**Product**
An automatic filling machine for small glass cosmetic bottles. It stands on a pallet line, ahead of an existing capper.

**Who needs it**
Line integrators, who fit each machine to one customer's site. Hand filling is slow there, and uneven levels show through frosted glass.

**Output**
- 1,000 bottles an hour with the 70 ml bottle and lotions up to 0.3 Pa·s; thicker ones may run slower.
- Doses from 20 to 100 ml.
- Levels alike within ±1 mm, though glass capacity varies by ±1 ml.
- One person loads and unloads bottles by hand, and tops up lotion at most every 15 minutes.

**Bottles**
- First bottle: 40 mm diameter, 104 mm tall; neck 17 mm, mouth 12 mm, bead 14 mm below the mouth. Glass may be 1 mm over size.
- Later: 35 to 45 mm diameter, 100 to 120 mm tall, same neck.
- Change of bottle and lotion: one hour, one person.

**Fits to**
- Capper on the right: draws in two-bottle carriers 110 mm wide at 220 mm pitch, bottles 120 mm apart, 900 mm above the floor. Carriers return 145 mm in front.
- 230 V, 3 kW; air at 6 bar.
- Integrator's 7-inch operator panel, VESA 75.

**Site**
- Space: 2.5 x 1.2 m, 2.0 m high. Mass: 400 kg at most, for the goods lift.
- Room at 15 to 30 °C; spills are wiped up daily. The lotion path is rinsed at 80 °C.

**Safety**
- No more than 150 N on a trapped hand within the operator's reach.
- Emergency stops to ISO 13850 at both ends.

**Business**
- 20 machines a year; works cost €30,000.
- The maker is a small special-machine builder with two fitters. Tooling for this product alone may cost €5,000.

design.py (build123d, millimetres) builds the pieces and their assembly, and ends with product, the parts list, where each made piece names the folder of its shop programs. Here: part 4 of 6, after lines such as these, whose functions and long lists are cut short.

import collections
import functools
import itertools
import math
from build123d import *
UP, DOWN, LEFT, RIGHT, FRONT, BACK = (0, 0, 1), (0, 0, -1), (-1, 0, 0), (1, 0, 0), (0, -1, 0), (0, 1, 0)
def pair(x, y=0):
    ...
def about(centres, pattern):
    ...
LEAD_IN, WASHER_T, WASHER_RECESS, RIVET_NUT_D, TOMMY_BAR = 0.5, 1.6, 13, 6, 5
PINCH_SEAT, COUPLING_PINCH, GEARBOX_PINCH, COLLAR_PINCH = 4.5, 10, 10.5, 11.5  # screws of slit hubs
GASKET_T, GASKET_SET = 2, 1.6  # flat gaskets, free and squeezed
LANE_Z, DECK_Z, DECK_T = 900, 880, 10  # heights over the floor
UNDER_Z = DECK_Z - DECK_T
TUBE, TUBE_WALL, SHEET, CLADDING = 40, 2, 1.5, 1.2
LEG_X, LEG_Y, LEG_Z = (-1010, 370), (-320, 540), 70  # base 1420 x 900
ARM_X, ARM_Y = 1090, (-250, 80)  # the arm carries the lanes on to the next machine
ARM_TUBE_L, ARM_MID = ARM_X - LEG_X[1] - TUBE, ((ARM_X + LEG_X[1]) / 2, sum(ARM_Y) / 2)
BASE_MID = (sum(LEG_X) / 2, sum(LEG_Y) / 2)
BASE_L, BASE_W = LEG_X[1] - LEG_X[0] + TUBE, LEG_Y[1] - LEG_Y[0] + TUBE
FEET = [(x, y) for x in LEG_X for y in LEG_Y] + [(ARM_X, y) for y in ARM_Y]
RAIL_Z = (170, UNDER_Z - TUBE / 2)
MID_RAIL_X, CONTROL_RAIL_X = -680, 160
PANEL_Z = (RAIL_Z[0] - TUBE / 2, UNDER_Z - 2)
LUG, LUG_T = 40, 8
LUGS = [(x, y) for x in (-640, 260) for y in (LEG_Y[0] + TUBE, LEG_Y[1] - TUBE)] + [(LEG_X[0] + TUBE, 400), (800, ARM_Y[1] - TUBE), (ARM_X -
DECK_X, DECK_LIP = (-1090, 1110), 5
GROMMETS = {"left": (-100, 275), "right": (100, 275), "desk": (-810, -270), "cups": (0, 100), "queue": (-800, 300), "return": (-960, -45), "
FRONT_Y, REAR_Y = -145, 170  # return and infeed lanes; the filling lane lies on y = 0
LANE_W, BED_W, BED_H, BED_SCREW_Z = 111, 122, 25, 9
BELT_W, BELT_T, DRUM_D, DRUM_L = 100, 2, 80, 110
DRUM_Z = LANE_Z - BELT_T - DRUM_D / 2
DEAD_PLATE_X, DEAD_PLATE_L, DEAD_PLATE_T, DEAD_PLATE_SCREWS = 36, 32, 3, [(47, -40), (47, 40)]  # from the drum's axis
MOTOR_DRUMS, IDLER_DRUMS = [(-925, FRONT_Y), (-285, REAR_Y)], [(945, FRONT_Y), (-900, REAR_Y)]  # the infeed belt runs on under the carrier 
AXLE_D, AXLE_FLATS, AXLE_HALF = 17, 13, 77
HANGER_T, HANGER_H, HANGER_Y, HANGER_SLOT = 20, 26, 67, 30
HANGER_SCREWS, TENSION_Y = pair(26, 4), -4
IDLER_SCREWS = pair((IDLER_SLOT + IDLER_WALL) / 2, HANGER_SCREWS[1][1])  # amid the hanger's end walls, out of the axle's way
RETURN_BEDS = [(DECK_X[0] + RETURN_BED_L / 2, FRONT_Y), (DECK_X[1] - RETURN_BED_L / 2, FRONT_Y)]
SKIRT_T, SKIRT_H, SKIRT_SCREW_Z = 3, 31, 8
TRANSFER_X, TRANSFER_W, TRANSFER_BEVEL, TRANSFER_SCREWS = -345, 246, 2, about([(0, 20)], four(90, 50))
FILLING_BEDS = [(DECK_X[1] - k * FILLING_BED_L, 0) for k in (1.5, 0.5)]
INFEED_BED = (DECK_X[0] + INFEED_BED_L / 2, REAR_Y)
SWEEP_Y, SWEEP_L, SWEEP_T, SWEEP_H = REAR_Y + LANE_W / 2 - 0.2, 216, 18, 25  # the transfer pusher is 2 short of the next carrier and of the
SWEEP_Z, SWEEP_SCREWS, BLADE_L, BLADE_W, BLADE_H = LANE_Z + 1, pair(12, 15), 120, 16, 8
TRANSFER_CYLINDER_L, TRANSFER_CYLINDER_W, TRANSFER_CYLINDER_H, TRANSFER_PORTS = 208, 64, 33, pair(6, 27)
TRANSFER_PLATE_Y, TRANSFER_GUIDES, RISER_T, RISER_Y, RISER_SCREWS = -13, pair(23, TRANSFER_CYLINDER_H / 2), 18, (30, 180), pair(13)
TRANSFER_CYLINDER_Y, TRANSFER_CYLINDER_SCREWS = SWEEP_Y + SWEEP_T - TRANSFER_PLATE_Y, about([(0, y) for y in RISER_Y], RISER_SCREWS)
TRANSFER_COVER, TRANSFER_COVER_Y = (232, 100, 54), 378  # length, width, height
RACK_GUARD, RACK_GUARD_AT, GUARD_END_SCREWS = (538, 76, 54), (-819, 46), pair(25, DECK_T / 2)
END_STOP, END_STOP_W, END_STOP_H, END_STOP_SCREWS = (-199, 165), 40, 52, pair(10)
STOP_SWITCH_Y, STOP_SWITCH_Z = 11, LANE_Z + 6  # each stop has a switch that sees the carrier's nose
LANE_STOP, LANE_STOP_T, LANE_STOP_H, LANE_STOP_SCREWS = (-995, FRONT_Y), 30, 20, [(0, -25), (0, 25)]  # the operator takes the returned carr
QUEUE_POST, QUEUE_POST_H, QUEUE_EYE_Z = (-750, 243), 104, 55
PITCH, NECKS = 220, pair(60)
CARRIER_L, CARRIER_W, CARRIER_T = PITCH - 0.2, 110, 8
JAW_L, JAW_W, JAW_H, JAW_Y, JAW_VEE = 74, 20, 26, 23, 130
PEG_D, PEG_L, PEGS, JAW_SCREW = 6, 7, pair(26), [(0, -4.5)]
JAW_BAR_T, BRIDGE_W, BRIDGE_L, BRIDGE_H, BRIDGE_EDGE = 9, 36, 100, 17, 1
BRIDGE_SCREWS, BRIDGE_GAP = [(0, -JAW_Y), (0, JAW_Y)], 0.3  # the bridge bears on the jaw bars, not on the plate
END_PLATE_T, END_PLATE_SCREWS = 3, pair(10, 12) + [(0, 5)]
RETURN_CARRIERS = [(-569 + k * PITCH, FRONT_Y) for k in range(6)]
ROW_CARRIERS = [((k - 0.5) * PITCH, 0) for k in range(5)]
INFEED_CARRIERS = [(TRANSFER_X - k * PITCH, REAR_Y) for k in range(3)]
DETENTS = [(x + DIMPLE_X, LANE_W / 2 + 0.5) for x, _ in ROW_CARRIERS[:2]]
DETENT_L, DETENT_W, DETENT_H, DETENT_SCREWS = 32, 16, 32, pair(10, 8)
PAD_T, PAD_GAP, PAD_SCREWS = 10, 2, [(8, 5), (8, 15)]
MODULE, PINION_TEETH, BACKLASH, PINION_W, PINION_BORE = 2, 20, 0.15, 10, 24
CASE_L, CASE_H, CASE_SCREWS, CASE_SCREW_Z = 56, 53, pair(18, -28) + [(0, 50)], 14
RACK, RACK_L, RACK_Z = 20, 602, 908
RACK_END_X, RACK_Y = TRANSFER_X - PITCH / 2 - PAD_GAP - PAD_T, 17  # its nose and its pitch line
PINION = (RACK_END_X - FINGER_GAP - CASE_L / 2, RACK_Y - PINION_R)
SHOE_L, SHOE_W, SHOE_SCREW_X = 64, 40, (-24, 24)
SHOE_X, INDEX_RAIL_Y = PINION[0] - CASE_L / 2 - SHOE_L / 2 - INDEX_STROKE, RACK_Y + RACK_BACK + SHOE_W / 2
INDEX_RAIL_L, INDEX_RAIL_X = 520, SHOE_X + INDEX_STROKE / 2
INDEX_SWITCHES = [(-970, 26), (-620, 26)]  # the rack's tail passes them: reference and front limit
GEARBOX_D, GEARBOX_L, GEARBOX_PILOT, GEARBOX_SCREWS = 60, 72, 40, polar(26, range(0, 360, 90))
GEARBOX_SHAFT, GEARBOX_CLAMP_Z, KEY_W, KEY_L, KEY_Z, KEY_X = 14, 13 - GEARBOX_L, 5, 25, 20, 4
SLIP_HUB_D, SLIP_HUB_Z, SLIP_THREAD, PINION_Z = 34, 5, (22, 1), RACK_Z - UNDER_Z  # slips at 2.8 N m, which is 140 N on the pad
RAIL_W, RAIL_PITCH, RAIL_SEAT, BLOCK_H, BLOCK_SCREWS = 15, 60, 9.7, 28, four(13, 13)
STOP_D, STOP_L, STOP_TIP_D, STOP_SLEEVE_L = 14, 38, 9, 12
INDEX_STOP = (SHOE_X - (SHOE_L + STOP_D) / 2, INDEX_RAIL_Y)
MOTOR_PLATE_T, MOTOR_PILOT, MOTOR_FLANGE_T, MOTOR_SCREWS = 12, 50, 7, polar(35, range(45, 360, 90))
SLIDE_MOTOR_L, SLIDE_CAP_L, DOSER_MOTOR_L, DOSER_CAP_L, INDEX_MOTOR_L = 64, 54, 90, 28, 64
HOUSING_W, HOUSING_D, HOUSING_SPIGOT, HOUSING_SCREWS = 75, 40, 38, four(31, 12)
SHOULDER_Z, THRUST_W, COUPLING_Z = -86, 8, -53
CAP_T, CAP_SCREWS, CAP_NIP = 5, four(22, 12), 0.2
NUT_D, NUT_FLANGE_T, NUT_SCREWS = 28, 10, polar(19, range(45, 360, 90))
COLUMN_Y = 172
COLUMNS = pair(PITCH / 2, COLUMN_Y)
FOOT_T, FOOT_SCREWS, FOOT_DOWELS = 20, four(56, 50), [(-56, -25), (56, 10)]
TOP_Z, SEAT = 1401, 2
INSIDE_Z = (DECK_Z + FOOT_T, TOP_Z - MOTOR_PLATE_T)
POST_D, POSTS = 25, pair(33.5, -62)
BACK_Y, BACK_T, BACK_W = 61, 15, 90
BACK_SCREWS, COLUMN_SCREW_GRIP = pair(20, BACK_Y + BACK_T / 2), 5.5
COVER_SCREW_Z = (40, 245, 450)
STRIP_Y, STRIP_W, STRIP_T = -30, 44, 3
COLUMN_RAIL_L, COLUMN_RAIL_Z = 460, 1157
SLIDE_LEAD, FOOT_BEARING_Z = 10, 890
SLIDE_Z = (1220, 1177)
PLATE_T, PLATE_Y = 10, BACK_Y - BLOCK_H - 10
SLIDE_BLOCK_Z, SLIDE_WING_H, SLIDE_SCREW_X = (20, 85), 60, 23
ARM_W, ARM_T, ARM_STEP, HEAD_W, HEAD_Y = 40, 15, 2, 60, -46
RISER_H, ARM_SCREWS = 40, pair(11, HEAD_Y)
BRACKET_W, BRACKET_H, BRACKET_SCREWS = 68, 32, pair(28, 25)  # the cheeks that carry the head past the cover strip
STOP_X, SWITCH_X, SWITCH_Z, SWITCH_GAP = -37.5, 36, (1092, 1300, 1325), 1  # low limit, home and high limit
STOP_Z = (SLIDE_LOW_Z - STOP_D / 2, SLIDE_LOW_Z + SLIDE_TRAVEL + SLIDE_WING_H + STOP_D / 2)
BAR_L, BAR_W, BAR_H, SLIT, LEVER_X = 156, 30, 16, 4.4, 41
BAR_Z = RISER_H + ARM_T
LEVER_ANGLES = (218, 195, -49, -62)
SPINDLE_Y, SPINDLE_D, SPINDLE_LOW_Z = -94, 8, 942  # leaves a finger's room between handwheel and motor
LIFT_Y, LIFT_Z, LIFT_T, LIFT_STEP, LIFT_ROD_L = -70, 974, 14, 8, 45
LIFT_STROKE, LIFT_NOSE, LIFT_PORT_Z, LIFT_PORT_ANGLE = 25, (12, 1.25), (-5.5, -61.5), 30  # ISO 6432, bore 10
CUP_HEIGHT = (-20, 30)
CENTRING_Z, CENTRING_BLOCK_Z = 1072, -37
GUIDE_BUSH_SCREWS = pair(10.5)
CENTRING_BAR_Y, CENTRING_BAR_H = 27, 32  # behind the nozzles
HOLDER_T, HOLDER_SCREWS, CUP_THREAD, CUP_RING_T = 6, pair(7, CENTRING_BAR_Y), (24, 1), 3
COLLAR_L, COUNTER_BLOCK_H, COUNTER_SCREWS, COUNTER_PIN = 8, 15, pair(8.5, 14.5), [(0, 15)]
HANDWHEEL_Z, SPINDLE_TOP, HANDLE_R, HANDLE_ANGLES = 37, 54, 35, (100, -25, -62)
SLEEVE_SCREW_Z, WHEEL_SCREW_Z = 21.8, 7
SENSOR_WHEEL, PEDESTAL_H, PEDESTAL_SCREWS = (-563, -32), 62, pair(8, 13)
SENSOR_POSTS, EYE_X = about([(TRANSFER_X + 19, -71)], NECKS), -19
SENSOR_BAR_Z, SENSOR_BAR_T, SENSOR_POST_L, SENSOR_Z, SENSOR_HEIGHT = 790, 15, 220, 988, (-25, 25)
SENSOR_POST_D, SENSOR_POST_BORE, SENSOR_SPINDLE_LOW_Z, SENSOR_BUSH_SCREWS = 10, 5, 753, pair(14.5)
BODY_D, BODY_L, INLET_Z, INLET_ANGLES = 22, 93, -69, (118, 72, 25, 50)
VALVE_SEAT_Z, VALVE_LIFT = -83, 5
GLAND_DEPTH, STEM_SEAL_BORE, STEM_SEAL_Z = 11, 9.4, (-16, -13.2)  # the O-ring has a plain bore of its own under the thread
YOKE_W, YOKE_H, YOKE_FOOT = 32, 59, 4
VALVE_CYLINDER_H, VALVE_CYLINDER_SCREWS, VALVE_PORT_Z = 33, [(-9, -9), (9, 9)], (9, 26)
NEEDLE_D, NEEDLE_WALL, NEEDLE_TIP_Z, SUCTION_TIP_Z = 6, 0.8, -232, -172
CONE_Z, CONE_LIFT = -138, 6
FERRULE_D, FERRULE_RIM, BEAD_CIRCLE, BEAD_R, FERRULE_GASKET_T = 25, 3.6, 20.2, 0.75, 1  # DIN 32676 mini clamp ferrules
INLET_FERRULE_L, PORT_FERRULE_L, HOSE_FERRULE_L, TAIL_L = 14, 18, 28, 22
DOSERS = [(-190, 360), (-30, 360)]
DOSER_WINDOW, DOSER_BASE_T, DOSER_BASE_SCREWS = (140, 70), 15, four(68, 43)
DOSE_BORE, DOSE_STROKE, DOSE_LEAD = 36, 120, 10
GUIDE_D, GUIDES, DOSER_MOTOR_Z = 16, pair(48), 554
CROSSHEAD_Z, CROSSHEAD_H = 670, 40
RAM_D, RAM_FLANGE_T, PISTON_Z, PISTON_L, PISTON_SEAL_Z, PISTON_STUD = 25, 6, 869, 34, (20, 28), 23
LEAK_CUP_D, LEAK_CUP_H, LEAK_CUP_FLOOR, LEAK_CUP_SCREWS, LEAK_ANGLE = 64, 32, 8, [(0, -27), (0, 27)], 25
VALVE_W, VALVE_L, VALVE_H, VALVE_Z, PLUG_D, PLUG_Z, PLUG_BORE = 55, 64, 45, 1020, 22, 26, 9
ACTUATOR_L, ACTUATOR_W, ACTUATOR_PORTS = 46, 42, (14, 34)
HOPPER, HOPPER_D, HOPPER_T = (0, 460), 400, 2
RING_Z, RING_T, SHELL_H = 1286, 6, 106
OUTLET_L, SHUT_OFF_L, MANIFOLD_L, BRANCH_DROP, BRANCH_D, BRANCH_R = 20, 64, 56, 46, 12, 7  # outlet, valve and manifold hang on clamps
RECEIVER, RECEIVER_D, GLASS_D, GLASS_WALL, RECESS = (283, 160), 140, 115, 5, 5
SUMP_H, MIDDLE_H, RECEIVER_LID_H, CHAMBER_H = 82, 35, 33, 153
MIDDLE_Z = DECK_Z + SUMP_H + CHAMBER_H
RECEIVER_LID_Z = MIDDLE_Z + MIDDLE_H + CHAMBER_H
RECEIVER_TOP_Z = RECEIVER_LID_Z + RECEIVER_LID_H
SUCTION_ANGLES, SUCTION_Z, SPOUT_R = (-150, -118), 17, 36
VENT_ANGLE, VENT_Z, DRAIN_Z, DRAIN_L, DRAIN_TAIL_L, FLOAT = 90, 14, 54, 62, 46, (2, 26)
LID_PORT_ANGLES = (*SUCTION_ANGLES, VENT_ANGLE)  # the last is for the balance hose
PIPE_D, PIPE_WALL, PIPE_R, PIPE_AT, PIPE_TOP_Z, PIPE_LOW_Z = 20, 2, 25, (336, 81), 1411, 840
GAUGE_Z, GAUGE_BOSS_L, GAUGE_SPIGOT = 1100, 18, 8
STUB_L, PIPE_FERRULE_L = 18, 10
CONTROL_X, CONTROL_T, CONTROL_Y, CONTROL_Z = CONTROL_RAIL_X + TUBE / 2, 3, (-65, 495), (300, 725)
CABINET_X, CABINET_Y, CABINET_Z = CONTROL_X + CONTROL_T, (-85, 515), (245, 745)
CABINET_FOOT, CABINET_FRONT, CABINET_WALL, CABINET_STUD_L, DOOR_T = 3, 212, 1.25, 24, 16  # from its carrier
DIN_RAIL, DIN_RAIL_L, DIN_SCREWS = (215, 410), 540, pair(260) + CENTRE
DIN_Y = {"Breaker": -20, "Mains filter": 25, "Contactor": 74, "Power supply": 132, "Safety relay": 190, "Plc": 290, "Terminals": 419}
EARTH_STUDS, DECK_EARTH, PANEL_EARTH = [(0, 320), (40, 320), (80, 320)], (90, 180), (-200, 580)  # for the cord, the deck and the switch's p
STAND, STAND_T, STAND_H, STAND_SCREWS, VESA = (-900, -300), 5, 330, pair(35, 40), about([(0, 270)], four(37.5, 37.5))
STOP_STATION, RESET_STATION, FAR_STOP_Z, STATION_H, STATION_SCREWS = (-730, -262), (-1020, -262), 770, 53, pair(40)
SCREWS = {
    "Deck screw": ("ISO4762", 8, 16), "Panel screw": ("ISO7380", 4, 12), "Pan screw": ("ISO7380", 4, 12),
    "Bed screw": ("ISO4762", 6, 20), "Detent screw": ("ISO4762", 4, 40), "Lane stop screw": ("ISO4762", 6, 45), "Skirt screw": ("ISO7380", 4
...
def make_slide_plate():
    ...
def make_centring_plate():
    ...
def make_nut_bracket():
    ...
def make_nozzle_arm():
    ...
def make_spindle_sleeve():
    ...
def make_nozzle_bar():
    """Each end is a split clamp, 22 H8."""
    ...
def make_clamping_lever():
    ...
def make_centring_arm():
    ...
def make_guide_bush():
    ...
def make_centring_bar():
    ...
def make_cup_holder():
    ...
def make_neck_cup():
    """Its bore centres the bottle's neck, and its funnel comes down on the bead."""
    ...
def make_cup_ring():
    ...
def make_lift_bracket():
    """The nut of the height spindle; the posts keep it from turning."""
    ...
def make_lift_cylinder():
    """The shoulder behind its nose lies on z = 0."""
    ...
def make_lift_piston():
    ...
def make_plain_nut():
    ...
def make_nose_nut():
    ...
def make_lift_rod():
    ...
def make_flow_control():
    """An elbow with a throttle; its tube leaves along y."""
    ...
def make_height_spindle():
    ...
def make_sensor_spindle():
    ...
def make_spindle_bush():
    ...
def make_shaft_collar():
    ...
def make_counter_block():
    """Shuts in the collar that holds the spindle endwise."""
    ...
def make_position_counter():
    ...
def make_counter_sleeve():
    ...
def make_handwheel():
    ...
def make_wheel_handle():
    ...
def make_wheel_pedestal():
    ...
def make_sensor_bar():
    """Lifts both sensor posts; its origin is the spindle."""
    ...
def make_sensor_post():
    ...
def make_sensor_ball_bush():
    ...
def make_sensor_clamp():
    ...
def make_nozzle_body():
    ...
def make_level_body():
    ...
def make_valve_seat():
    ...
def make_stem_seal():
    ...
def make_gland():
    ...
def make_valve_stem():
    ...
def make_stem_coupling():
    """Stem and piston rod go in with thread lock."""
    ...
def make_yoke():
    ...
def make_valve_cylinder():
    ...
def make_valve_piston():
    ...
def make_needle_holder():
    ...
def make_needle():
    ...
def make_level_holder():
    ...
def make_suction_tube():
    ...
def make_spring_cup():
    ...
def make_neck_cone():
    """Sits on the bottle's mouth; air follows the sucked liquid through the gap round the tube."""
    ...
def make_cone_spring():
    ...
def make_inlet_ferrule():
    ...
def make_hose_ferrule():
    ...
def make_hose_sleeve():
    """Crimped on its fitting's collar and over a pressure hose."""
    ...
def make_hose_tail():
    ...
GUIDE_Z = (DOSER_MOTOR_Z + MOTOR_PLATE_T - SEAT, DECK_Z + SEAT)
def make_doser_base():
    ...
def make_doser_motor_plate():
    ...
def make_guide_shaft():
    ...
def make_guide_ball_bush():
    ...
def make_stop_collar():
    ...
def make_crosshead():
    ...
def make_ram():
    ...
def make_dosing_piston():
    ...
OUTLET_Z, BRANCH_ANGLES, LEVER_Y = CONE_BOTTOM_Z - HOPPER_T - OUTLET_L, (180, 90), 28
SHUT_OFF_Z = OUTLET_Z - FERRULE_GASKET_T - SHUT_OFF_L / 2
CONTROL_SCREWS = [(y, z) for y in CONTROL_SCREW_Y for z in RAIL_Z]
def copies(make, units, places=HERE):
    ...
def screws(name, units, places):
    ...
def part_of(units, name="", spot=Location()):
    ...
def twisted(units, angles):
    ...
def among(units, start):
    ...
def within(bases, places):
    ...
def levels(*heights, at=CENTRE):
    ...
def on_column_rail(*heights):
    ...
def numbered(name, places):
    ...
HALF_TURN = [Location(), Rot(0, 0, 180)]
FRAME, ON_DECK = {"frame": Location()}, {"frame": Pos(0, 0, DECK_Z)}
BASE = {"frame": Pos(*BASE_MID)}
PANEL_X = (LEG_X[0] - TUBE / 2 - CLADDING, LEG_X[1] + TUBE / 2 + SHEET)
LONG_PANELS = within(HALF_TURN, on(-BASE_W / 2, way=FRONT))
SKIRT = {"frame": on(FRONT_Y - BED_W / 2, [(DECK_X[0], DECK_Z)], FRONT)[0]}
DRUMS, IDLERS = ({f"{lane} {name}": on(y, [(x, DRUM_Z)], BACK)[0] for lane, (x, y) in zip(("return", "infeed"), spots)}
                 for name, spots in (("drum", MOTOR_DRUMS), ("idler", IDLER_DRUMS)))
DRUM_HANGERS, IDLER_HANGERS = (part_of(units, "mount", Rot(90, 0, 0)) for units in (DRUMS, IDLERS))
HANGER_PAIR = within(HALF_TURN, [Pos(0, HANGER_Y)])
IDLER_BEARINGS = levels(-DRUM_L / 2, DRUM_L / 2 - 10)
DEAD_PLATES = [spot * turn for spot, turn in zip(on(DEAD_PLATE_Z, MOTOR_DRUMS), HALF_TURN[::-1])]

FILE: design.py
GUARD_END = {"frame": on(DECK_X[0], [(RACK_GUARD_AT[1], UNDER_Z)], RIGHT)[0]}
TRANSFER, SWEEP = {"transfer": Pos(TRANSFER_X, TRANSFER_CYLINDER_Y, DECK_Z + RISER_T)}, {"transfer": Pos(TRANSFER_X, SWEEP_Y, SWEEP_Z)}
INFEED_END, RETURN_END = {"infeed end": Pos(*END_STOP)}, {"return end": Pos(*LANE_STOP)}
DETENT = numbered("detent", on(DECK_Z, DETENTS))
PLUNGERS = part_of(DETENT, spot=on(-0.5, [(0, LANE_Z + CARRIER_T / 2 - DECK_Z)], FRONT)[0])
RETURNING, ROW, WAITING = (numbered(f"{lane} carrier", on(LANE_Z, spots)) for lane, spots in (("return", RETURN_CARRIERS), ("row", ROW_CARRIERS), ("infeed", INFEED_CARRIERS)))
CARRIERS = RETURNING | ROW | WAITING
BOTTLES, JAW_PAIR = on(CARRIER_T + JAW_BAR_T, NECKS), within(HALF_TURN, [Pos(0, -JAW_Y)])

PUSHER, SHOE = {"index": Pos(RACK_END_X, RACK_Y, RACK_Z)}, {"index": Pos(SHOE_X, INDEX_RAIL_Y, RACK_Z)}
INDEX_RAIL = {"index mount": Pos(INDEX_RAIL_X, INDEX_RAIL_Y, DECK_Z)}
INDEX_END, STOP_TIP = {"index mount": Pos(*INDEX_STOP, DECK_Z)}, on(STOP_L - STOP_SLEEVE_L)
GEARBOX, GEARBOX_OUT, GEARBOX_IN = ({name: Pos(*PINION, UNDER_Z)} for name in ("index mount", "index pinion", "index rotor"))
INDEX_MOTOR, INDEX_ROTOR = ({name: on(UNDER_Z - GEARBOX_L, [PINION], DOWN)[0]} for name in ("index mount", "index rotor"))

COLUMN = dict(zip(("left", "right"), on(0, COLUMNS)))
DOSER = numbered("doser", on(0, DOSERS))
COLUMN_DRIVES, DOSER_DRIVES = part_of(COLUMN, spot=Pos(0, 0, TOP_Z)), part_of(DOSER, spot=on(DOSER_MOTOR_Z, way=DOWN)[0])
COLUMN_ROTORS, DOSER_ROTORS = part_of(COLUMN_DRIVES, "rotor"), part_of(DOSER_DRIVES, "rotor")
DRIVES, ROTORS = COLUMN_DRIVES | DOSER_DRIVES, COLUMN_ROTORS | DOSER_ROTORS
COLUMN_STOPS = on(BACK_Y, [(STOP_X, z) for z in STOP_Z], FRONT)
FIXED_BEARINGS = levels(SHOULDER_Z + THRUST_W, SHOULDER_Z)
SLIDES = {f"{side} slide": base * Pos(0, 0, z) for (side, base), z in zip(COLUMN.items(), SLIDE_Z)}
CUPS, HEIGHTS = part_of(COLUMN, "cups", Pos(0, 0, CENTRING_Z)), part_of(COLUMN, "height", Pos(0, 0, LIFT_Z))
LIFT_CYLINDERS = twisted(part_of(HEIGHTS, spot=Pos(0, LIFT_Y, LIFT_STEP)), (-LIFT_PORT_ANGLE, 180 + LIFT_PORT_ANGLE))
LIFT_ELBOWS = [on(7.5, [(0, z)], RIGHT)[0] * Rot(0, 0, a) for z, a in zip(LIFT_PORT_Z, (180, 0))]
CUP_PLACES = on(-CENTRING_BAR_H - HOLDER_T, about([(0, -COLUMN_Y)], NECKS))
SPINDLE_AT, SWITCH_Y = [(0, SPINDLE_Y)], PLATE_Y + PLATE_T + SWITCH_GAP

NOZZLES = {f"{side} nozzle {k + 1}": SLIDES[f"{side} slide"] * Pos(x, -COLUMN_Y, BAR_Z + BAR_H) for side in COLUMN for k, (x, _) in enumerate(NECKS)}
NEEDLES, LEVELLERS = among(NOZZLES, "left"), among(NOZZLES, "right")
NOZZLE_BODIES, VALVES = twisted(NOZZLES, INLET_ANGLES), part_of(NOZZLES, "valve")
VALVE_CYLINDERS = twisted(part_of(NOZZLES, spot=Pos(0, 0, YOKE_H)), (0, 180, 0, 180))
VALVE_ELBOWS = [twisted(part_of(VALVE_CYLINDERS, spot=on(YOKE_W / 2, [(0, z)], RIGHT)[0]), (-a, a, -a, a)) for z, a in zip(VALVE_PORT_Z, (45, 10))]
LEVERS = twisted({unit: base * on(-BAR_W / 2, [(s * (NECKS[1][0] - LEVER_X), -BAR_H / 2)], FRONT)[0] for (unit, base), s in zip(NOZZLES.items(), (1, -1, 1, -1))}, LEVER_ANGLES)
INLETS = part_of(NOZZLE_BODIES, spot=radial(BODY_D / 2, INLET_Z, [0])[0])
CONES = part_of(LEVELLERS, "cone", Pos(0, 0, CONE_Z))

COUNTERS = part_of(COLUMN, spot=Pos(0, SPINDLE_Y, TOP_Z)) | {"sensor": Pos(*SENSOR_WHEEL, DECK_Z + PEDESTAL_H)}
HANDWHEELS = twisted(part_of(COUNTERS, "handwheel"), HANDLE_ANGLES)
HEIGHT_SPINDLES = part_of(COLUMN, "handwheel", Pos(0, SPINDLE_Y) * Rot(0, 0, -45))
SENSOR_SPINDLE, SENSOR_LIFT = {"sensor handwheel": Pos(*SENSOR_WHEEL) * Rot(0, 0, -90)}, {"sensor height": Location()}
HEIGHT_COLLARS = levels(LIFT_Z + LIFT_T + CUP_HEIGHT[1], LIFT_Z + CUP_HEIGHT[0] - COLLAR_L)
SENSOR_COLLARS = levels(SENSOR_BAR_Z + SENSOR_BAR_T + SENSOR_HEIGHT[1], SENSOR_BAR_Z + SENSOR_HEIGHT[0] - COLLAR_L)
SET_SCREW = radial(8, COLLAR_L / 2, [0])

RAMS, PLUG_SEATS = part_of(DOSER, "piston"), part_of(DOSER, spot=on(0, [(0, VALVE_Z + PLUG_Z)], RIGHT)[0])
PLUGS = part_of(PLUG_SEATS, "plug")
STOP_COLLARS = levels(CROSSHEAD_Z - 12, CROSSHEAD_Z + CROSSHEAD_H + DOSE_STROKE, at=GUIDES)
DOSE_PORTS, FEED_PORTS = (part_of(DOSER, name, turn * on(-VALVE_L / 2, [(0, VALVE_Z + PLUG_Z)], FRONT)[0]) for name, turn in zip(("outlet", "inlet"), HALF_TURN))
LEAK_CUPS = part_of(DOSER, spot=Pos(0, 0, DECK_Z - LEAK_CUP_H))
ACTUATOR_ELBOWS = within(on(ACTUATOR_W / 2, [(0, -VALVE_W / 2 - z) for z in ACTUATOR_PORTS], RIGHT), [Rot(0, 0, 90)])
TANK, LID = {"hopper": Pos(*HOPPER)}, {"lid": Pos(*HOPPER, RING_Z + RING_T + SHELL_H)}
SHUT_OFF = {"shut-off": Pos(*HOPPER, SHUT_OFF_Z)}
MANIFOLD = {"manifold": Pos(*HOPPER, SHUT_OFF_Z - SHUT_OFF_L / 2 - FERRULE_GASKET_T)}
BRANCHES = within(radial(BRANCH_R, -BRANCH_DROP, BRANCH_ANGLES), on(0, way=DOWN))

VESSEL = {"receiver": Pos(*RECEIVER)}
CHAMBER_FLOORS, CHAMBER_ROOFS = (DECK_Z + SUMP_H - RECESS, MIDDLE_Z + MIDDLE_H - RECESS), (MIDDLE_Z + RECESS, RECEIVER_LID_Z + RECESS)
SQUEEZE = (GASKET_T - GASKET_SET) / 2
DRAIN, VACUUM = {"drain": VESSEL["receiver"] * radial(RECEIVER_D / 2, DECK_Z + DRAIN_Z, [0])[0]}, {"vacuum": Pos(*RECEIVER, RECEIVER_TOP_Z)}
GAUGE_PORT = {"vacuum": on(PIPE_AT[0] + PIPE_D / 2, [(PIPE_AT[1], GAUGE_Z)], RIGHT)[0]}
SUCTION_PORTS = radial(RECEIVER_D / 2, RECEIVER_LID_Z + SUCTION_Z, LID_PORT_ANGLES)
NOZZLE_UNIONS, DOSE_UNIONS, FEED_UNIONS, DRAIN_UNION, VACUUM_UNION = (part_of(units, spot=Pos(0, 0, length) * Rot(0, 0, -90)) for units, length in (
    (among(INLETS, "left"), INLET_FERRULE_L), (DOSE_PORTS, PORT_FERRULE_L), (FEED_PORTS, PORT_FERRULE_L), (DRAIN, DRAIN_L), (VACUUM, STUB_L)))
SMALL_UNIONS = NOZZLE_UNIONS | DOSE_UNIONS | FEED_UNIONS
LARGE_UNIONS = DRAIN_UNION | VACUUM_UNION | part_of(SHUT_OFF, spot=Pos(0, 0, SHUT_OFF_L / 2)) | twisted(MANIFOLD, [-90])
MATING_FERRULE, SLEEVE_SEAT = on(FERRULE_GASKET_T, way=DOWN), on(-9, way=DOWN)

FACE_X = CABINET_X + CABINET_STUD_L + CONTROL_T
PNEUMATICS, CABINET, ELECTRICS, PANEL = ({name: on(x, way=RIGHT)[0]} for name, x in (("air side", CONTROL_X), ("cabinet", CABINET_X), ("controls", FACE_X), ("panel", PANEL_X[1])))
EARTHS = numbered("controls earth", on(FACE_X, EARTH_STUDS, RIGHT)) | {"frame": on(UNDER_Z, [DECK_EARTH], DOWN)[0]}
PANEL_BOND = part_of(PANEL, spot=on(-SHEET, [PANEL_EARTH], DOWN)[0])
DESK, RESET_BOX = ({"frame": Pos(*at, DECK_Z)} for at in (STAND, RESET_STATION))
STOP_BOXES = [Pos(*STOP_STATION, DECK_Z), on(ARM_Y[0] - TUBE / 2, [(ARM_X, FAR_STOP_Z)], FRONT)[0] * Rot(0, 0, 90)]


def against_axle(screw):
    reach = AXLE_D / 2 + SCREWS[screw][2]
    return within(HANGER_PAIR, on(reach, [(TENSION_Y, 0)], RIGHT) + on(-reach, [(TENSION_Y, 0)], LEFT))


def air_side(at):
    return [Pos(*at) * Rot(0, 180, 0)]


def on_din_rail(name):
    return on(0, [(DIN_Y[name], DIN_RAIL[1])])


if __name__ == "__main__":
    assembly = Compound(children=[
        *copies(make_leg, FRAME, [Pos(LEG_X[i], LEG_Y[j], LEG_Z) * Rot(0, 0, 90 * k) for k, (i, j) in enumerate(((0, 0), (1, 0), (1, 1), (0, 1)))]),  # Leg
        *copies(make_arm_leg, FRAME, on(LEG_Z, [(ARM_X, y) for y in ARM_Y])),  # Arm leg

        *copies(make_long_tube, BASE, within(HALF_TURN, on(0, [((TUBE - BASE_W) / 2, z) for z in RAIL_Z], RIGHT))),  # Long tube
        *copies(make_cross_tube, FRAME, on(BASE_MID[1], [(x, z) for x in (*LEG_X, CONTROL_RAIL_X) for z in RAIL_Z] + [(MID_RAIL_X, RAIL_Z[1])], BACK)),  # Cross tube
        *copies(make_arm_tube, FRAME, on(LEG_X[1] + TUBE / 2, [(y, RAIL_Z[1]) for y in ARM_Y], RIGHT)),  # Arm tube
        *copies(make_arm_tie, FRAME, on(ARM_Y[0] + TUBE / 2, [(ARM_X, z) for z in RAIL_Z], BACK)),  # Arm tie
        *copies(make_deck_lug, FRAME, on(UNDER_Z - LUG_T, LUGS)),  # Deck lug
        *copies(make_rivet_nut, BASE, within(LONG_PANELS, on(0, LONG_PANEL_SCREWS)) + on(PANEL_Z[0], PAN_SCREWS, DOWN)),  # Rivet nut
        *copies(make_rivet_nut, FRAME, on(PANEL_X[0] + CLADDING, END_PANEL_SCREWS, LEFT) + on(PANEL_X[1] - SHEET, END_PANEL_SCREWS, RIGHT)),  # Rivet nut
        *copies(make_rivet_nut, FRAME, on(CONTROL_X, CONTROL_SCREWS, RIGHT) + on(UNDER_Z - TUBE, BELT_GUARD_SCREWS, DOWN)),  # Rivet nut
        *copies(make_rivet_nut, FRAME, within(STOP_BOXES[1:], on(0, STATION_SCREWS))),  # Rivet nut
        *copies(make_tube_insert, FRAME, on(LEG_Z, FEET)),  # Tube insert
        *copies(make_levelling_foot, FRAME, on(0, FEET)),  # Levelling foot
        *copies(make_foot_nut, FRAME, on(LEG_Z - 5, FEET, DOWN)),  # Foot nut
        *copies(make_deck, FRAME, on(UNDER_Z)),  # Deck
        *screws("Deck screw", FRAME, on(UNDER_Z - LUG_T, LUGS, DOWN)),  # Deck screw
        *copies(make_grommet, ON_DECK, on(0, [*GROMMETS.values(), TRANSFER_AIR_HOLE])),  # Grommet
        *copies(make_long_panel, BASE, LONG_PANELS),  # Long panel
        *copies(make_left_panel, FRAME, on(PANEL_X[0], way=RIGHT)),  # Left panel
        *copies(make_right_panel, PANEL, on(-SHEET)),  # Right panel
        *screws("Panel screw", BASE, within(LONG_PANELS, on(CLADDING, LONG_PANEL_SCREWS))),  # Panel screw
        *screws("Panel screw", FRAME, on(PANEL_X[0], END_PANEL_SCREWS, LEFT) + on(PANEL_X[1], END_PANEL_SCREWS, RIGHT)),  # Panel screw
        *copies(make_floor_pan, BASE, on(PANEL_Z[0] - SHEET)),  # Floor pan
        *copies(make_hose_grommet, FRAME, on(PANEL_Z[0] - SHEET, LEAK_DRAINS, DOWN)),  # Hose grommet
        *screws("Pan screw", BASE, on(PANEL_Z[0] - SHEET, PAN_SCREWS, DOWN)),  # Pan screw

        *copies(make_return_bed, ON_DECK, on(0, RETURN_BEDS[:1])),  # Return bed
        *copies(make_return_tail_bed, ON_DECK, on(0, RETURN_BEDS[1:])),  # Return tail bed
        *copies(make_filling_bed, ON_DECK, on(0, FILLING_BEDS[:1])),  # Filling bed
        *copies(make_outfeed_bed, ON_DECK, on(0, FILLING_BEDS[1:])),  # Outfeed bed
        *copies(make_infeed_bed, ON_DECK, on(0, [INFEED_BED])),  # Infeed bed
        *copies(make_washer, ON_DECK, on(BED_SCREW_Z, BED_SCREWS)),  # Washer
        *screws("Bed screw", ON_DECK, on(BED_SCREW_Z + WASHER_T, BED_SCREWS)),  # Bed screw
        *copies(make_transfer_bed, ON_DECK, [Pos(TRANSFER_X, 0)]),  # Transfer bed
        *copies(make_detent_block, DETENT),  # Detent block
        *screws("Detent screw", DETENT, on(DETENT_H, DETENT_SCREWS)),  # Detent screw
        *copies(make_plunger_body, PLUNGERS),  # Plunger body
        *copies(make_plunger_ball, part_of(PLUNGERS, "ball")),  # Plunger ball
        *copies(make_lane_skirt, SKIRT),  # Lane skirt
        *screws("Skirt screw", SKIRT, on(SKIRT_T, SKIRT_SCREWS)),  # Skirt screw
        *copies(make_green_guide, SKIRT, [Pos(0, SKIRT_H, SKIRT_T / 2) * Rot(0, 90, 0)]),  # Green guide
        *copies(make_drum_motor_stator, part_of(DRUMS, "mount")),  # Drum motor stator
        *copies(make_drum_motor_shell, DRUMS),  # Drum motor shell
        *copies(make_idler_axle, part_of(IDLERS, "mount")),  # Idler axle
        *copies(make_idler_bearing_inner, part_of(IDLERS, "mount"), IDLER_BEARINGS),  # Idler bearing inner
        *copies(make_idler_bearing_outer, IDLERS, IDLER_BEARINGS),  # Idler bearing outer
        *copies(make_idler_drum, IDLERS),  # Idler drum
        *copies(make_drum_hanger, DRUM_HANGERS, HANGER_PAIR),  # Drum hanger
        *copies(make_idler_hanger, IDLER_HANGERS, HANGER_PAIR),  # Idler hanger
        *screws("Hanger screw", DRUM_HANGERS, within(HANGER_PAIR, on(UNDER_Z - HANGER_H - DRUM_Z, HANGER_SCREWS, DOWN))),  # Hanger screw
        *screws("Hanger screw", IDLER_HANGERS, within(HANGER_PAIR, on(UNDER_Z - HANGER_H - DRUM_Z, IDLER_SCREWS, DOWN))),  # Hanger screw
        *screws("Tension screw", DRUM_HANGERS, against_axle("Tension screw")),  # Tension screw
        *screws("Take-up screw", IDLER_HANGERS, against_axle("Take-up screw")),  # Take-up screw
        *copies(make_return_belt, FRAME, [Pos((MOTOR_DRUMS[0][0] + IDLER_DRUMS[0][0]) / 2, FRONT_Y, DRUM_Z)]),  # Return belt
        *copies(make_infeed_belt, FRAME, [Pos((MOTOR_DRUMS[1][0] + IDLER_DRUMS[1][0]) / 2, REAR_Y, DRUM_Z)]),  # Infeed belt
        *copies(make_transfer_cylinder, part_of(TRANSFER, "mount")),  # Transfer cylinder
        *copies(make_cylinder_riser, part_of(TRANSFER, "mount"), on(-RISER_T, [(0, y) for y in RISER_Y])),  # Cylinder riser
        *screws("Transfer cylinder screw", part_of(TRANSFER, "mount"), on(TRANSFER_CYLINDER_H - 9, TRANSFER_CYLINDER_SCREWS)),  # Transfer cylinder screw
        *copies(make_flow_control, part_of(TRANSFER, "mount"), on(TRANSFER_CYLINDER_L, TRANSFER_PORTS, BACK)),  # Flow control
        *copies(make_transfer_rods, TRANSFER),  # Transfer rods
        *copies(make_transfer_pusher, SWEEP),  # Transfer pusher
        *screws("Transfer pusher screw", SWEEP, on(0.5, SWEEP_SCREWS, FRONT)),  # Transfer pusher screw
        *copies(make_transfer_cover, ON_DECK, [Pos(TRANSFER_X, TRANSFER_COVER_Y) * Rot(0, 0, 90)]),  # Transfer cover
        *copies(make_rack_guard, ON_DECK, on(0, [RACK_GUARD_AT])),  # Rack guard
        *screws("Guard screw", ON_DECK, on(SHEET, GUARD_SCREWS)),  # Guard screw
        *copies(make_guard_end, GUARD_END, on(-SHEET)),  # Guard end
        *screws("Guard screw", GUARD_END, on(-SHEET, GUARD_END_SCREWS, DOWN)),  # Guard screw
        *copies(make_belt_guard, FRAME, on(UNDER_Z - TUBE, [ARM_MID], DOWN)),  # Belt guard
        *screws("Pan screw", FRAME, on(UNDER_Z - TUBE - SHEET, BELT_GUARD_SCREWS, DOWN)),  # Pan screw
        *copies(make_dead_plate, FRAME, DEAD_PLATES),  # Dead plate
        *screws("Dead plate screw", FRAME, within(DEAD_PLATES, on(DEAD_PLATE_T, DEAD_PLATE_SCREWS))),  # Dead plate screw
        *copies(make_end_stop, INFEED_END, on(DECK_Z)),  # End stop
        *screws("End stop screw", INFEED_END, on(DECK_Z + END_STOP_H, END_STOP_SCREWS)),  # End stop screw
        *copies(make_proximity_switch, INFEED_END, on(TRANSFER_X + PITCH / 2 + SWITCH_GAP - END_STOP[0], [(STOP_SWITCH_Y, STOP_SWITCH_Z)], RIGHT)),  # Proximity switch
        *copies(make_sensor_nut, INFEED_END, on(-END_STOP_W / 2, [(STOP_SWITCH_Y, STOP_SWITCH_Z)], LEFT)),  # Sensor nut
        *copies(make_lane_stop, RETURN_END, on(LANE_Z - BELT_T)),  # Lane stop
        *screws("Lane stop screw", RETURN_END, on(LANE_Z - BELT_T + LANE_STOP_H, LANE_STOP_SCREWS)),  # Lane stop screw
        *copies(make_proximity_switch, RETURN_END, on(LANE_STOP_T / 2 - SWITCH_GAP, [(0, STOP_SWITCH_Z)], LEFT)),  # Proximity switch
        *copies(make_sensor_nut, RETURN_END, on(-LANE_STOP_T / 2, [(0, STOP_SWITCH_Z)], LEFT)),  # Sensor nut
        *copies(make_queue_post, ON_DECK, on(0, [QUEUE_POST])),  # Queue post
        *copies(make_photo_sensor, ON_DECK, on(QUEUE_POST[1] - 13, [(QUEUE_POST[0], QUEUE_EYE_Z)], BACK)),  # Photo sensor
        *copies(make_sensor_nut, ON_DECK, on(QUEUE_POST[1] + 7, [(QUEUE_POST[0], QUEUE_EYE_Z)], BACK)),  # Sensor nut
        *screws("Queue post screw", FRAME, on(UNDER_Z, [QUEUE_POST], DOWN)),  # Queue post screw

        *copies(make_carrier_plate, CARRIERS),  # Carrier plate
        *copies(make_jaw_bar, CARRIERS, within(on(CARRIER_T), JAW_PAIR)),  # Jaw bar
        *copies(make_puck_half, CARRIERS, within(BOTTLES, JAW_PAIR)),  # Puck half
        *screws("Jaw screw", CARRIERS, within(within(BOTTLES, JAW_PAIR), on(3.5 - JAW_BAR_T, JAW_SCREW, DOWN))),  # Jaw screw
        *copies(make_carrier_bridge, CARRIERS, on(CARRIER_T)),  # Carrier bridge
        *screws("Bridge screw", CARRIERS, on(0.5, BRIDGE_SCREWS, DOWN)),  # Bridge screw
        *copies(make_carrier_end_plate, CARRIERS, on(-BRIDGE_L / 2, [(0, CARRIER_T)], FRONT)),  # Carrier end plate
        *screws("End plate screw", CARRIERS, on(-BRIDGE_L / 2 - END_PLATE_T, about([(0, CARRIER_T)], END_PLATE_SCREWS), FRONT)),  # End plate screw
        *copies(make_bottle, dict(list(RETURNING.items())[:1]), BOTTLES[1:]),  # Bottle
        *copies(make_bottle, dict(list(RETURNING.items())[1:4]), BOTTLES),  # Bottle

        *copies(make_index_rail, INDEX_RAIL),  # Index rail
        *screws("Rail screw", INDEX_RAIL, on(RAIL_SEAT, rail_holes(INDEX_RAIL_L))),  # Rail screw
        *copies(make_stop_pin, INDEX_END),  # Stop pin
        *copies(make_stop_sleeve, INDEX_END, STOP_TIP),  # Stop sleeve
        *copies(make_proximity_switch, {"index mount": Location()}, on(RACK_Z - SWITCH_GAP, INDEX_SWITCHES, DOWN)),  # Proximity switch
        *copies(make_sensor_nut, {"index mount": Location()}, on(DECK_Z, INDEX_SWITCHES)),  # Sensor nut
        *copies(make_rail_block, SHOE, on(-BLOCK_H)),  # Rail block
        *copies(make_rack_shoe, SHOE),  # Rack shoe
        *screws("Block screw", SHOE, on(5.5, BLOCK_SCREWS)),  # Block screw
        *screws("Shoe screw", SHOE, on(SHOE_W / 2 - 14, [(x, RACK / 2) for x in SHOE_SCREW_X], BACK)),  # Shoe screw
        *copies(make_index_rack, PUSHER),  # Index rack
        *copies(make_pusher_pad, PUSHER, on(0, way=RIGHT)),  # Pusher pad
        *screws("Pad screw", PUSHER, on(PAD_T - 5, PAD_SCREWS, RIGHT)),  # Pad screw
        *copies(make_gearbox, GEARBOX),  # Gearbox
        *screws("Gearbox screw", GEARBOX, on(DECK_T, GEARBOX_SCREWS)),  # Gearbox screw
        *copies(make_pinion_case, GEARBOX, on(DECK_T)),  # Pinion case
        *copies(make_washer, GEARBOX, on(DECK_T + CASE_SCREW_Z, CASE_SCREWS)),  # Washer
        *screws("Case screw", GEARBOX, on(DECK_T + CASE_SCREW_Z + WASHER_T, CASE_SCREWS)),  # Case screw
        *copies(make_gearbox_output, GEARBOX_OUT),  # Gearbox output
        *copies(make_pinion_key, GEARBOX_OUT, on(KEY_Z)),  # Pinion key
        *copies(make_slip_hub, GEARBOX_OUT),  # Slip hub
        *copies(make_index_pinion, GEARBOX_OUT, on(PINION_Z)),  # Index pinion
        *copies(make_slip_hub_nut, GEARBOX_OUT, on(PINION_Z + PINION_W)),  # Slip hub nut
        *screws("Pinion set screw", GEARBOX_OUT, radial(KEY_X + KEY_W + 4, KEY_Z, [0])),  # Pinion set screw
        *copies(make_gearbox_input, GEARBOX_IN),  # Gearbox input
        *screws("Gearbox clamp screw", GEARBOX_IN, on(-PINCH_SEAT, [(GEARBOX_PINCH, GEARBOX_CLAMP_Z)], FRONT)),  # Gearbox clamp screw
        *copies(make_index_motor_stator, INDEX_MOTOR),  # Index motor stator
        *copies(make_index_encoder, INDEX_MOTOR, on(INDEX_MOTOR_L)),  # Index encoder
        *copies(make_index_motor_rotor, INDEX_ROTOR),  # Index motor rotor
        *screws("Motor screw", INDEX_MOTOR, on(MOTOR_FLANGE_T, MOTOR_SCREWS)),  # Motor screw

        *copies(make_bearing_housing, DRIVES),  # Bearing housing
        *screws("Housing screw", DRIVES, on(-6, HOUSING_SCREWS)),  # Housing screw
        *copies(make_fixed_bearing_outer, DRIVES, FIXED_BEARINGS),  # Fixed bearing outer
        *copies(make_fixed_bearing_inner, ROTORS, FIXED_BEARINGS),  # Fixed bearing inner
        *copies(make_bearing_cap, DRIVES, on(SHOULDER_Z - CAP_T)),  # Bearing cap
        *screws("Cap screw", DRIVES, on(SHOULDER_Z - CAP_T, CAP_SCREWS, DOWN)),  # Cap screw
        *copies(make_bearing_lock_nut, ROTORS, on(SHOULDER_Z + 2 * THRUST_W)),  # Bearing lock nut
        *copies(make_jaw_coupling, ROTORS, on(COUPLING_Z)),  # Jaw coupling
        *screws("Coupling screw", ROTORS, on(-PINCH_SEAT, [(COUPLING_PINCH, COUPLING_Z + z) for z in (6, 29)], FRONT)),  # Coupling screw
        *screws("Motor screw", DRIVES, on(MOTOR_FLANGE_T, MOTOR_SCREWS)),  # Motor screw

        *copies(make_column_foot, COLUMN, on(DECK_Z)),  # Column foot
        *copies(make_dowel, COLUMN, on(UNDER_Z + 1, FOOT_DOWELS)),  # Dowel
        *screws("Foot screw", COLUMN, on(INSIDE_Z[0] - 9, FOOT_SCREWS)),  # Foot screw
        *copies(make_column_post, COLUMN, on(INSIDE_Z[0], POSTS)),  # Column post
        *copies(make_column_back, COLUMN, [Pos(0, BACK_Y, INSIDE_Z[0])]),  # Column back
        *copies(make_column_top, COLUMN_DRIVES),  # Column top
        *screws("Column screw", COLUMN, on(INSIDE_Z[1] + COLUMN_SCREW_GRIP, POSTS + BACK_SCREWS) + on(INSIDE_Z[0] - COLUMN_SCREW_GRIP, POSTS + BACK_SCREWS, DOWN)),  # Column screw
        *copies(make_cover_strip, COLUMN, on(STRIP_Y + STRIP_T / 2, [(0, INSIDE_Z[0])], FRONT)),  # Cover strip
        *copies(make_side_cover, COLUMN, [on(x, [(BACK_Y, INSIDE_Z[0])], RIGHT)[0] for x in (-BACK_W / 2 - SHEET, BACK_W / 2)]),  # Side cover
        *screws("Cover screw", COLUMN, [spot for way in (LEFT, RIGHT) for spot in on(way[0] * (BACK_W / 2 + SHEET), [(BACK_Y + BACK_T / 2, INSIDE_Z[0] + z) for z in COVER_SCREW_Z], way)]),  # Cover screw
        *copies(make_column_rail, COLUMN, on_column_rail(COLUMN_RAIL_Z)),  # Column rail
        *screws("Rail screw", COLUMN, within(on_column_rail(COLUMN_RAIL_Z), on(RAIL_SEAT, rail_holes(COLUMN_RAIL_L)))),  # Rail screw
        *copies(make_stop_pin, COLUMN, COLUMN_STOPS),  # Stop pin
        *copies(make_stop_sleeve, COLUMN, within(COLUMN_STOPS, STOP_TIP)),  # Stop sleeve
        *copies(make_sensor_nut, COLUMN, on(BACK_Y, [(SWITCH_X, z) for z in SWITCH_Z], FRONT)),  # Sensor nut
        *copies(make_proximity_switch, COLUMN, on(SWITCH_Y, [(SWITCH_X, z) for z in SWITCH_Z], BACK)),  # Proximity switch
        *copies(make_slide_motor_stator, COLUMN_DRIVES),  # Slide motor stator
        *copies(make_slide_brake_and_encoder, COLUMN_DRIVES, on(SLIDE_MOTOR_L)),  # Slide brake and encoder
        *copies(make_slide_motor_rotor, COLUMN_ROTORS),  # Slide motor rotor
        *copies(make_slide_ball_screw, COLUMN_ROTORS, on(SHOULDER_Z)),  # Slide ball screw
        *copies(make_foot_bearing_inner, part_of(COLUMN, "rotor"), on(FOOT_BEARING_Z)),  # Foot bearing inner
        *copies(make_foot_bearing_outer, COLUMN, on(FOOT_BEARING_Z)),  # Foot bearing outer

        *copies(make_rail_block, SLIDES, on_column_rail(*SLIDE_BLOCK_Z)),  # Rail block
        *copies(make_slide_plate, SLIDES, [Pos(0, PLATE_Y)]),  # Slide plate
        *screws("Block screw", SLIDES, within(on_column_rail(*SLIDE_BLOCK_Z), on(BLOCK_H + 5.5, BLOCK_SCREWS))),  # Block screw
        *screws("Plate screw", SLIDES | CUPS, on(PLATE_Y + PLATE_T - 5.5, pair(SLIDE_SCREW_X, ARM_T / 2), BACK)),  # Plate screw
        *screws("Plate screw", SLIDES, on(PLATE_Y + PLATE_T - 5.5, BRACKET_SCREWS, BACK)),  # Plate screw
        *copies(make_nut_bracket, SLIDES),  # Nut bracket
        *copies(make_slide_ball_nut, SLIDES, on(ARM_T)),  # Slide ball nut
        *screws("Nut screw", SLIDES, on(ARM_T + NUT_FLANGE_T, NUT_SCREWS)),  # Nut screw
        *copies(make_nozzle_arm, SLIDES, on(RISER_H)),  # Nozzle arm
        *screws("Arm screw", SLIDES, on(BAR_Z + ARM_STEP - 7, ARM_SCREWS)),  # Arm screw
        *copies(make_spindle_sleeve, SLIDES, on(BAR_Z + ARM_STEP, SPINDLE_AT)),  # Spindle sleeve
        *copies(make_nozzle_bar, SLIDES, [Pos(0, -COLUMN_Y, BAR_Z)]),  # Nozzle bar
        *screws("Bar screw", SLIDES, on(RISER_H, [(0, -COLUMN_Y)], DOWN)),  # Bar screw
        *copies(make_clamping_lever, LEVERS),  # Clamping lever

        *copies(make_nozzle_body, among(NOZZLE_BODIES, "left")),  # Nozzle body
        *copies(make_level_body, among(NOZZLE_BODIES, "right")),  # Level body
        *copies(make_valve_seat, NOZZLES, on(VALVE_SEAT_Z)),  # Valve seat
        *copies(make_stem_seal, NOZZLES, on(sum(STEM_SEAL_Z) / 2)),  # Stem seal
        *copies(make_yoke, NOZZLES),  # Yoke
        *copies(make_gland, NOZZLES),  # Gland
        *copies(make_valve_stem, VALVES),  # Valve stem
        *copies(make_stem_coupling, VALVES),  # Stem coupling
        *copies(make_valve_piston, VALVES, on(YOKE_H)),  # Valve piston
        *copies(make_valve_cylinder, VALVE_CYLINDERS),  # Valve cylinder
        *screws("Valve cylinder screw", VALVE_CYLINDERS, on(VALVE_CYLINDER_H - 3.5, VALVE_CYLINDER_SCREWS)),  # Valve cylinder screw
        *[elbow for units in VALVE_ELBOWS for elbow in copies(make_flow_control, units)],  # Flow control
        *copies(make_needle_holder, NEEDLES),  # Needle holder
        *copies(make_needle, NEEDLES, on(NEEDLE_TIP_Z)),  # Needle
        *copies(make_inlet_ferrule, among(INLETS, "left")),  # Inlet ferrule
        *copies(make_hose_ferrule, NOZZLE_UNIONS | DOSE_UNIONS, MATING_FERRULE),  # Hose ferrule
        *copies(make_hose_sleeve, NOZZLE_UNIONS | DOSE_UNIONS, within(MATING_FERRULE, SLEEVE_SEAT)),  # Hose sleeve
        *copies(make_level_holder, LEVELLERS),  # Level holder
        *copies(make_suction_tube, LEVELLERS, on(SUCTION_TIP_Z)),  # Suction tube
        *copies(make_cone_spring, LEVELLERS, on(CONE_Z)),  # Cone spring
        *copies(make_neck_cone, CONES),  # Neck cone
        *copies(make_spring_cup, LEVELLERS),  # Spring cup
        *copies(make_hose_tail, among(INLETS, "right")),  # Hose tail

        *copies(make_rail_block, CUPS, on_column_rail(CENTRING_BLOCK_Z)),  # Rail block
        *copies(make_centring_plate, CUPS, [Pos(0, PLATE_Y)]),  # Centring plate
        *screws("Block screw", CUPS, within(on_column_rail(CENTRING_BLOCK_Z), on(BLOCK_H + 5.5, BLOCK_SCREWS))),  # Block screw
        *copies(make_centring_arm, CUPS),  # Centring arm
        *copies(make_guide_bush, CUPS, on(ARM_T, SPINDLE_AT)),  # Guide bush
        *screws("Guide bush screw", CUPS, on(ARM_T + 6, about(SPINDLE_AT, GUIDE_BUSH_SCREWS))),  # Guide bush screw
        *copies(make_centring_bar, CUPS, [Pos(0, CENTRING_BAR_Y - COLUMN_Y)]),  # Centring bar
        *screws("Centring bar screw", CUPS, [Pos(0, CENTRING_BAR_Y - COLUMN_Y, ARM_T)]),  # Centring bar screw
        *copies(make_cup_holder, CUPS, CUP_PLACES),  # Cup holder
        *screws("Holder screw", CUPS, within(CUP_PLACES, on(0, HOLDER_SCREWS, DOWN))),  # Holder screw
        *copies(make_cup_ring, CUPS, within(CUP_PLACES, on(-CUP_RING_T))),  # Cup ring
        *copies(make_neck_cup, CUPS, CUP_PLACES),  # Neck cup
        *copies(make_lift_rod, CUPS, [Pos(0, LIFT_Y, -LIFT_ROD_L)]),  # Lift rod
        *screws("Lift rod screw", CUPS, [Pos(0, LIFT_Y, ARM_T - 7)]),  # Lift rod screw
        *copies(make_lift_piston, CUPS, [Pos(0, LIFT_Y, LIFT_Z + LIFT_STEP - CENTRING_Z)]),  # Lift piston
        *copies(make_plain_nut, CUPS, on(-LIFT_ROD_L, [(0, LIFT_Y)], DOWN)),  # Plain nut
        *copies(make_lift_bracket, HEIGHTS),  # Lift bracket
        *copies(make_lift_cylinder, LIFT_CYLINDERS),  # Lift cylinder
        *copies(make_nose_nut, LIFT_CYLINDERS, on(LIFT_T - LIFT_STEP)),  # Nose nut
        *copies(make_flow_control, LIFT_CYLINDERS, LIFT_ELBOWS),  # Flow control

        *copies(make_height_spindle, HEIGHT_SPINDLES, on(SPINDLE_LOW_Z)),  # Height spindle
        *copies(make_sensor_spindle, SENSOR_SPINDLE, on(SENSOR_SPINDLE_LOW_Z)),  # Sensor spindle
        *copies(make_spindle_bush, COUNTERS),  # Spindle bush
        *copies(make_shaft_collar, HANDWHEELS, on(1)),  # Shaft collar
        *copies(make_shaft_collar, HEIGHT_SPINDLES, HEIGHT_COLLARS),  # Shaft collar
        *copies(make_shaft_collar, SENSOR_SPINDLE, SENSOR_COLLARS),  # Shaft collar
        *screws("Collar screw", HANDWHEELS, within(on(1), SET_SCREW)),  # Collar screw
        *screws("Collar screw", HEIGHT_SPINDLES, within(HEIGHT_COLLARS, SET_SCREW)),  # Collar screw
        *screws("Collar screw", SENSOR_SPINDLE, within(SENSOR_COLLARS, SET_SCREW)),  # Collar screw
        *copies(make_counter_block, COUNTERS),  # Counter block
        *screws("Counter screw", COUNTERS, on(COUNTER_BLOCK_H - 7, COUNTER_SCREWS)),  # Counter screw
        *copies(make_position_counter, COUNTERS, on(COUNTER_BLOCK_H)),  # Position counter
        *copies(make_counter_sleeve, HANDWHEELS, on(COUNTER_BLOCK_H)),  # Counter sleeve
        *copies(make_handwheel, HANDWHEELS, on(HANDWHEEL_Z)),  # Handwheel
        *screws("Sleeve screw", HANDWHEELS, radial(7, COUNTER_BLOCK_H + SLEEVE_SCREW_Z, [0])),  # Sleeve screw
        *screws("Wheel screw", HANDWHEELS, radial(8, HANDWHEEL_Z + WHEEL_SCREW_Z, [0])),  # Wheel screw
        *copies(make_wheel_handle, HANDWHEELS, [Pos(HANDLE_R, 0, HANDWHEEL_Z + 33)]),  # Wheel handle

        *copies(make_wheel_pedestal, among(COUNTERS, "sensor"), on(-PEDESTAL_H)),  # Wheel pedestal
        *screws("Pedestal screw", among(COUNTERS, "sensor"), on(-PEDESTAL_H - DECK_T, PEDESTAL_SCREWS, DOWN)),  # Pedestal screw
        *copies(make_sensor_ball_bush, FRAME, on(UNDER_Z, SENSOR_POSTS, DOWN)),  # Sensor ball bush
        *screws("Sensor bush screw", FRAME, on(UNDER_Z - 6, about(SENSOR_POSTS, SENSOR_BUSH_SCREWS), DOWN)),  # Sensor bush screw
        *copies(make_sensor_bar, SENSOR_LIFT, on(SENSOR_BAR_Z, [SENSOR_WHEEL])),  # Sensor bar
        *copies(make_sensor_post, SENSOR_LIFT, on(SENSOR_BAR_Z, SENSOR_POSTS)),  # Sensor post
        *screws("Post set screw", SENSOR_LIFT, within(on(SENSOR_BAR_Z + SENSOR_BAR_T / 2, SENSOR_POSTS), on(11, way=BACK))),  # Post set screw
        *copies(make_sensor_clamp, SENSOR_LIFT, on(SENSOR_Z, SENSOR_POSTS)),  # Sensor clamp
        *screws("Sensor clamp screw", SENSOR_LIFT, within(on(SENSOR_Z, SENSOR_POSTS), on(15, way=RIGHT))),  # Sensor clamp screw
        *copies(make_photo_sensor, SENSOR_LIFT, within(on(SENSOR_Z, SENSOR_POSTS), on(13, [(EYE_X, 0)], FRONT))),  # Photo sensor
        *copies(make_sensor_nut, SENSOR_LIFT, within(on(SENSOR_Z, SENSOR_POSTS), on(9, [(EYE_X, 0)], BACK))),  # Sensor nut

        *copies(make_doser_base, DOSER, on(DECK_Z)),  # Doser base
        *screws("Doser base screw", DOSER, on(DECK_Z + DOSER_BASE_T, DOSER_BASE_SCREWS)),  # Doser base screw
        *copies(make_guide_shaft, DOSER, on(GUIDE_Z[0], GUIDES)),  # Guide shaft
        *screws("Guide screw", DOSER, on(DECK_Z + COLUMN_SCREW_GRIP, GUIDES) + on(DOSER_MOTOR_Z + MOTOR_PLATE_T - COLUMN_SCREW_GRIP, GUIDES, DOWN)),  # Guide screw
        *copies(make_stop_collar, DOSER, STOP_COLLARS),  # Stop collar
        *screws("Stop collar screw", DOSER, within(STOP_COLLARS, on(-PINCH_SEAT, [(COLLAR_PINCH, 6)], FRONT))),  # Stop collar screw
        *copies(make_doser_motor_plate, DOSER_DRIVES),  # Doser motor plate
        *copies(make_doser_motor_stator, DOSER_DRIVES),  # Doser motor stator
        *copies(make_doser_encoder, DOSER_DRIVES, on(DOSER_MOTOR_L)),  # Doser encoder
        *copies(make_doser_motor_rotor, DOSER_ROTORS),  # Doser motor rotor
        *copies(make_doser_ball_screw, DOSER_ROTORS, on(SHOULDER_Z)),  # Doser ball screw
        *copies(make_crosshead, RAMS, on(CROSSHEAD_Z)),  # Crosshead
        *copies(make_guide_ball_bush, RAMS, on(CROSSHEAD_Z + 1.5, GUIDES)),  # Guide ball bush
        *copies(make_doser_ball_nut, RAMS, on(CROSSHEAD_Z, way=DOWN)),  # Doser ball nut
        *screws("Nut screw", RAMS, on(CROSSHEAD_Z - NUT_FLANGE_T, NUT_SCREWS, DOWN)),  # Nut screw
        *copies(make_ram, RAMS, on(CROSSHEAD_Z + CROSSHEAD_H)),  # Ram
        *screws("Ram screw", RAMS, on(CROSSHEAD_Z + CROSSHEAD_H + RAM_FLANGE_T, NUT_SCREWS)),  # Ram screw
        *copies(make_dosing_piston, RAMS, on(PISTON_Z)),  # Dosing piston
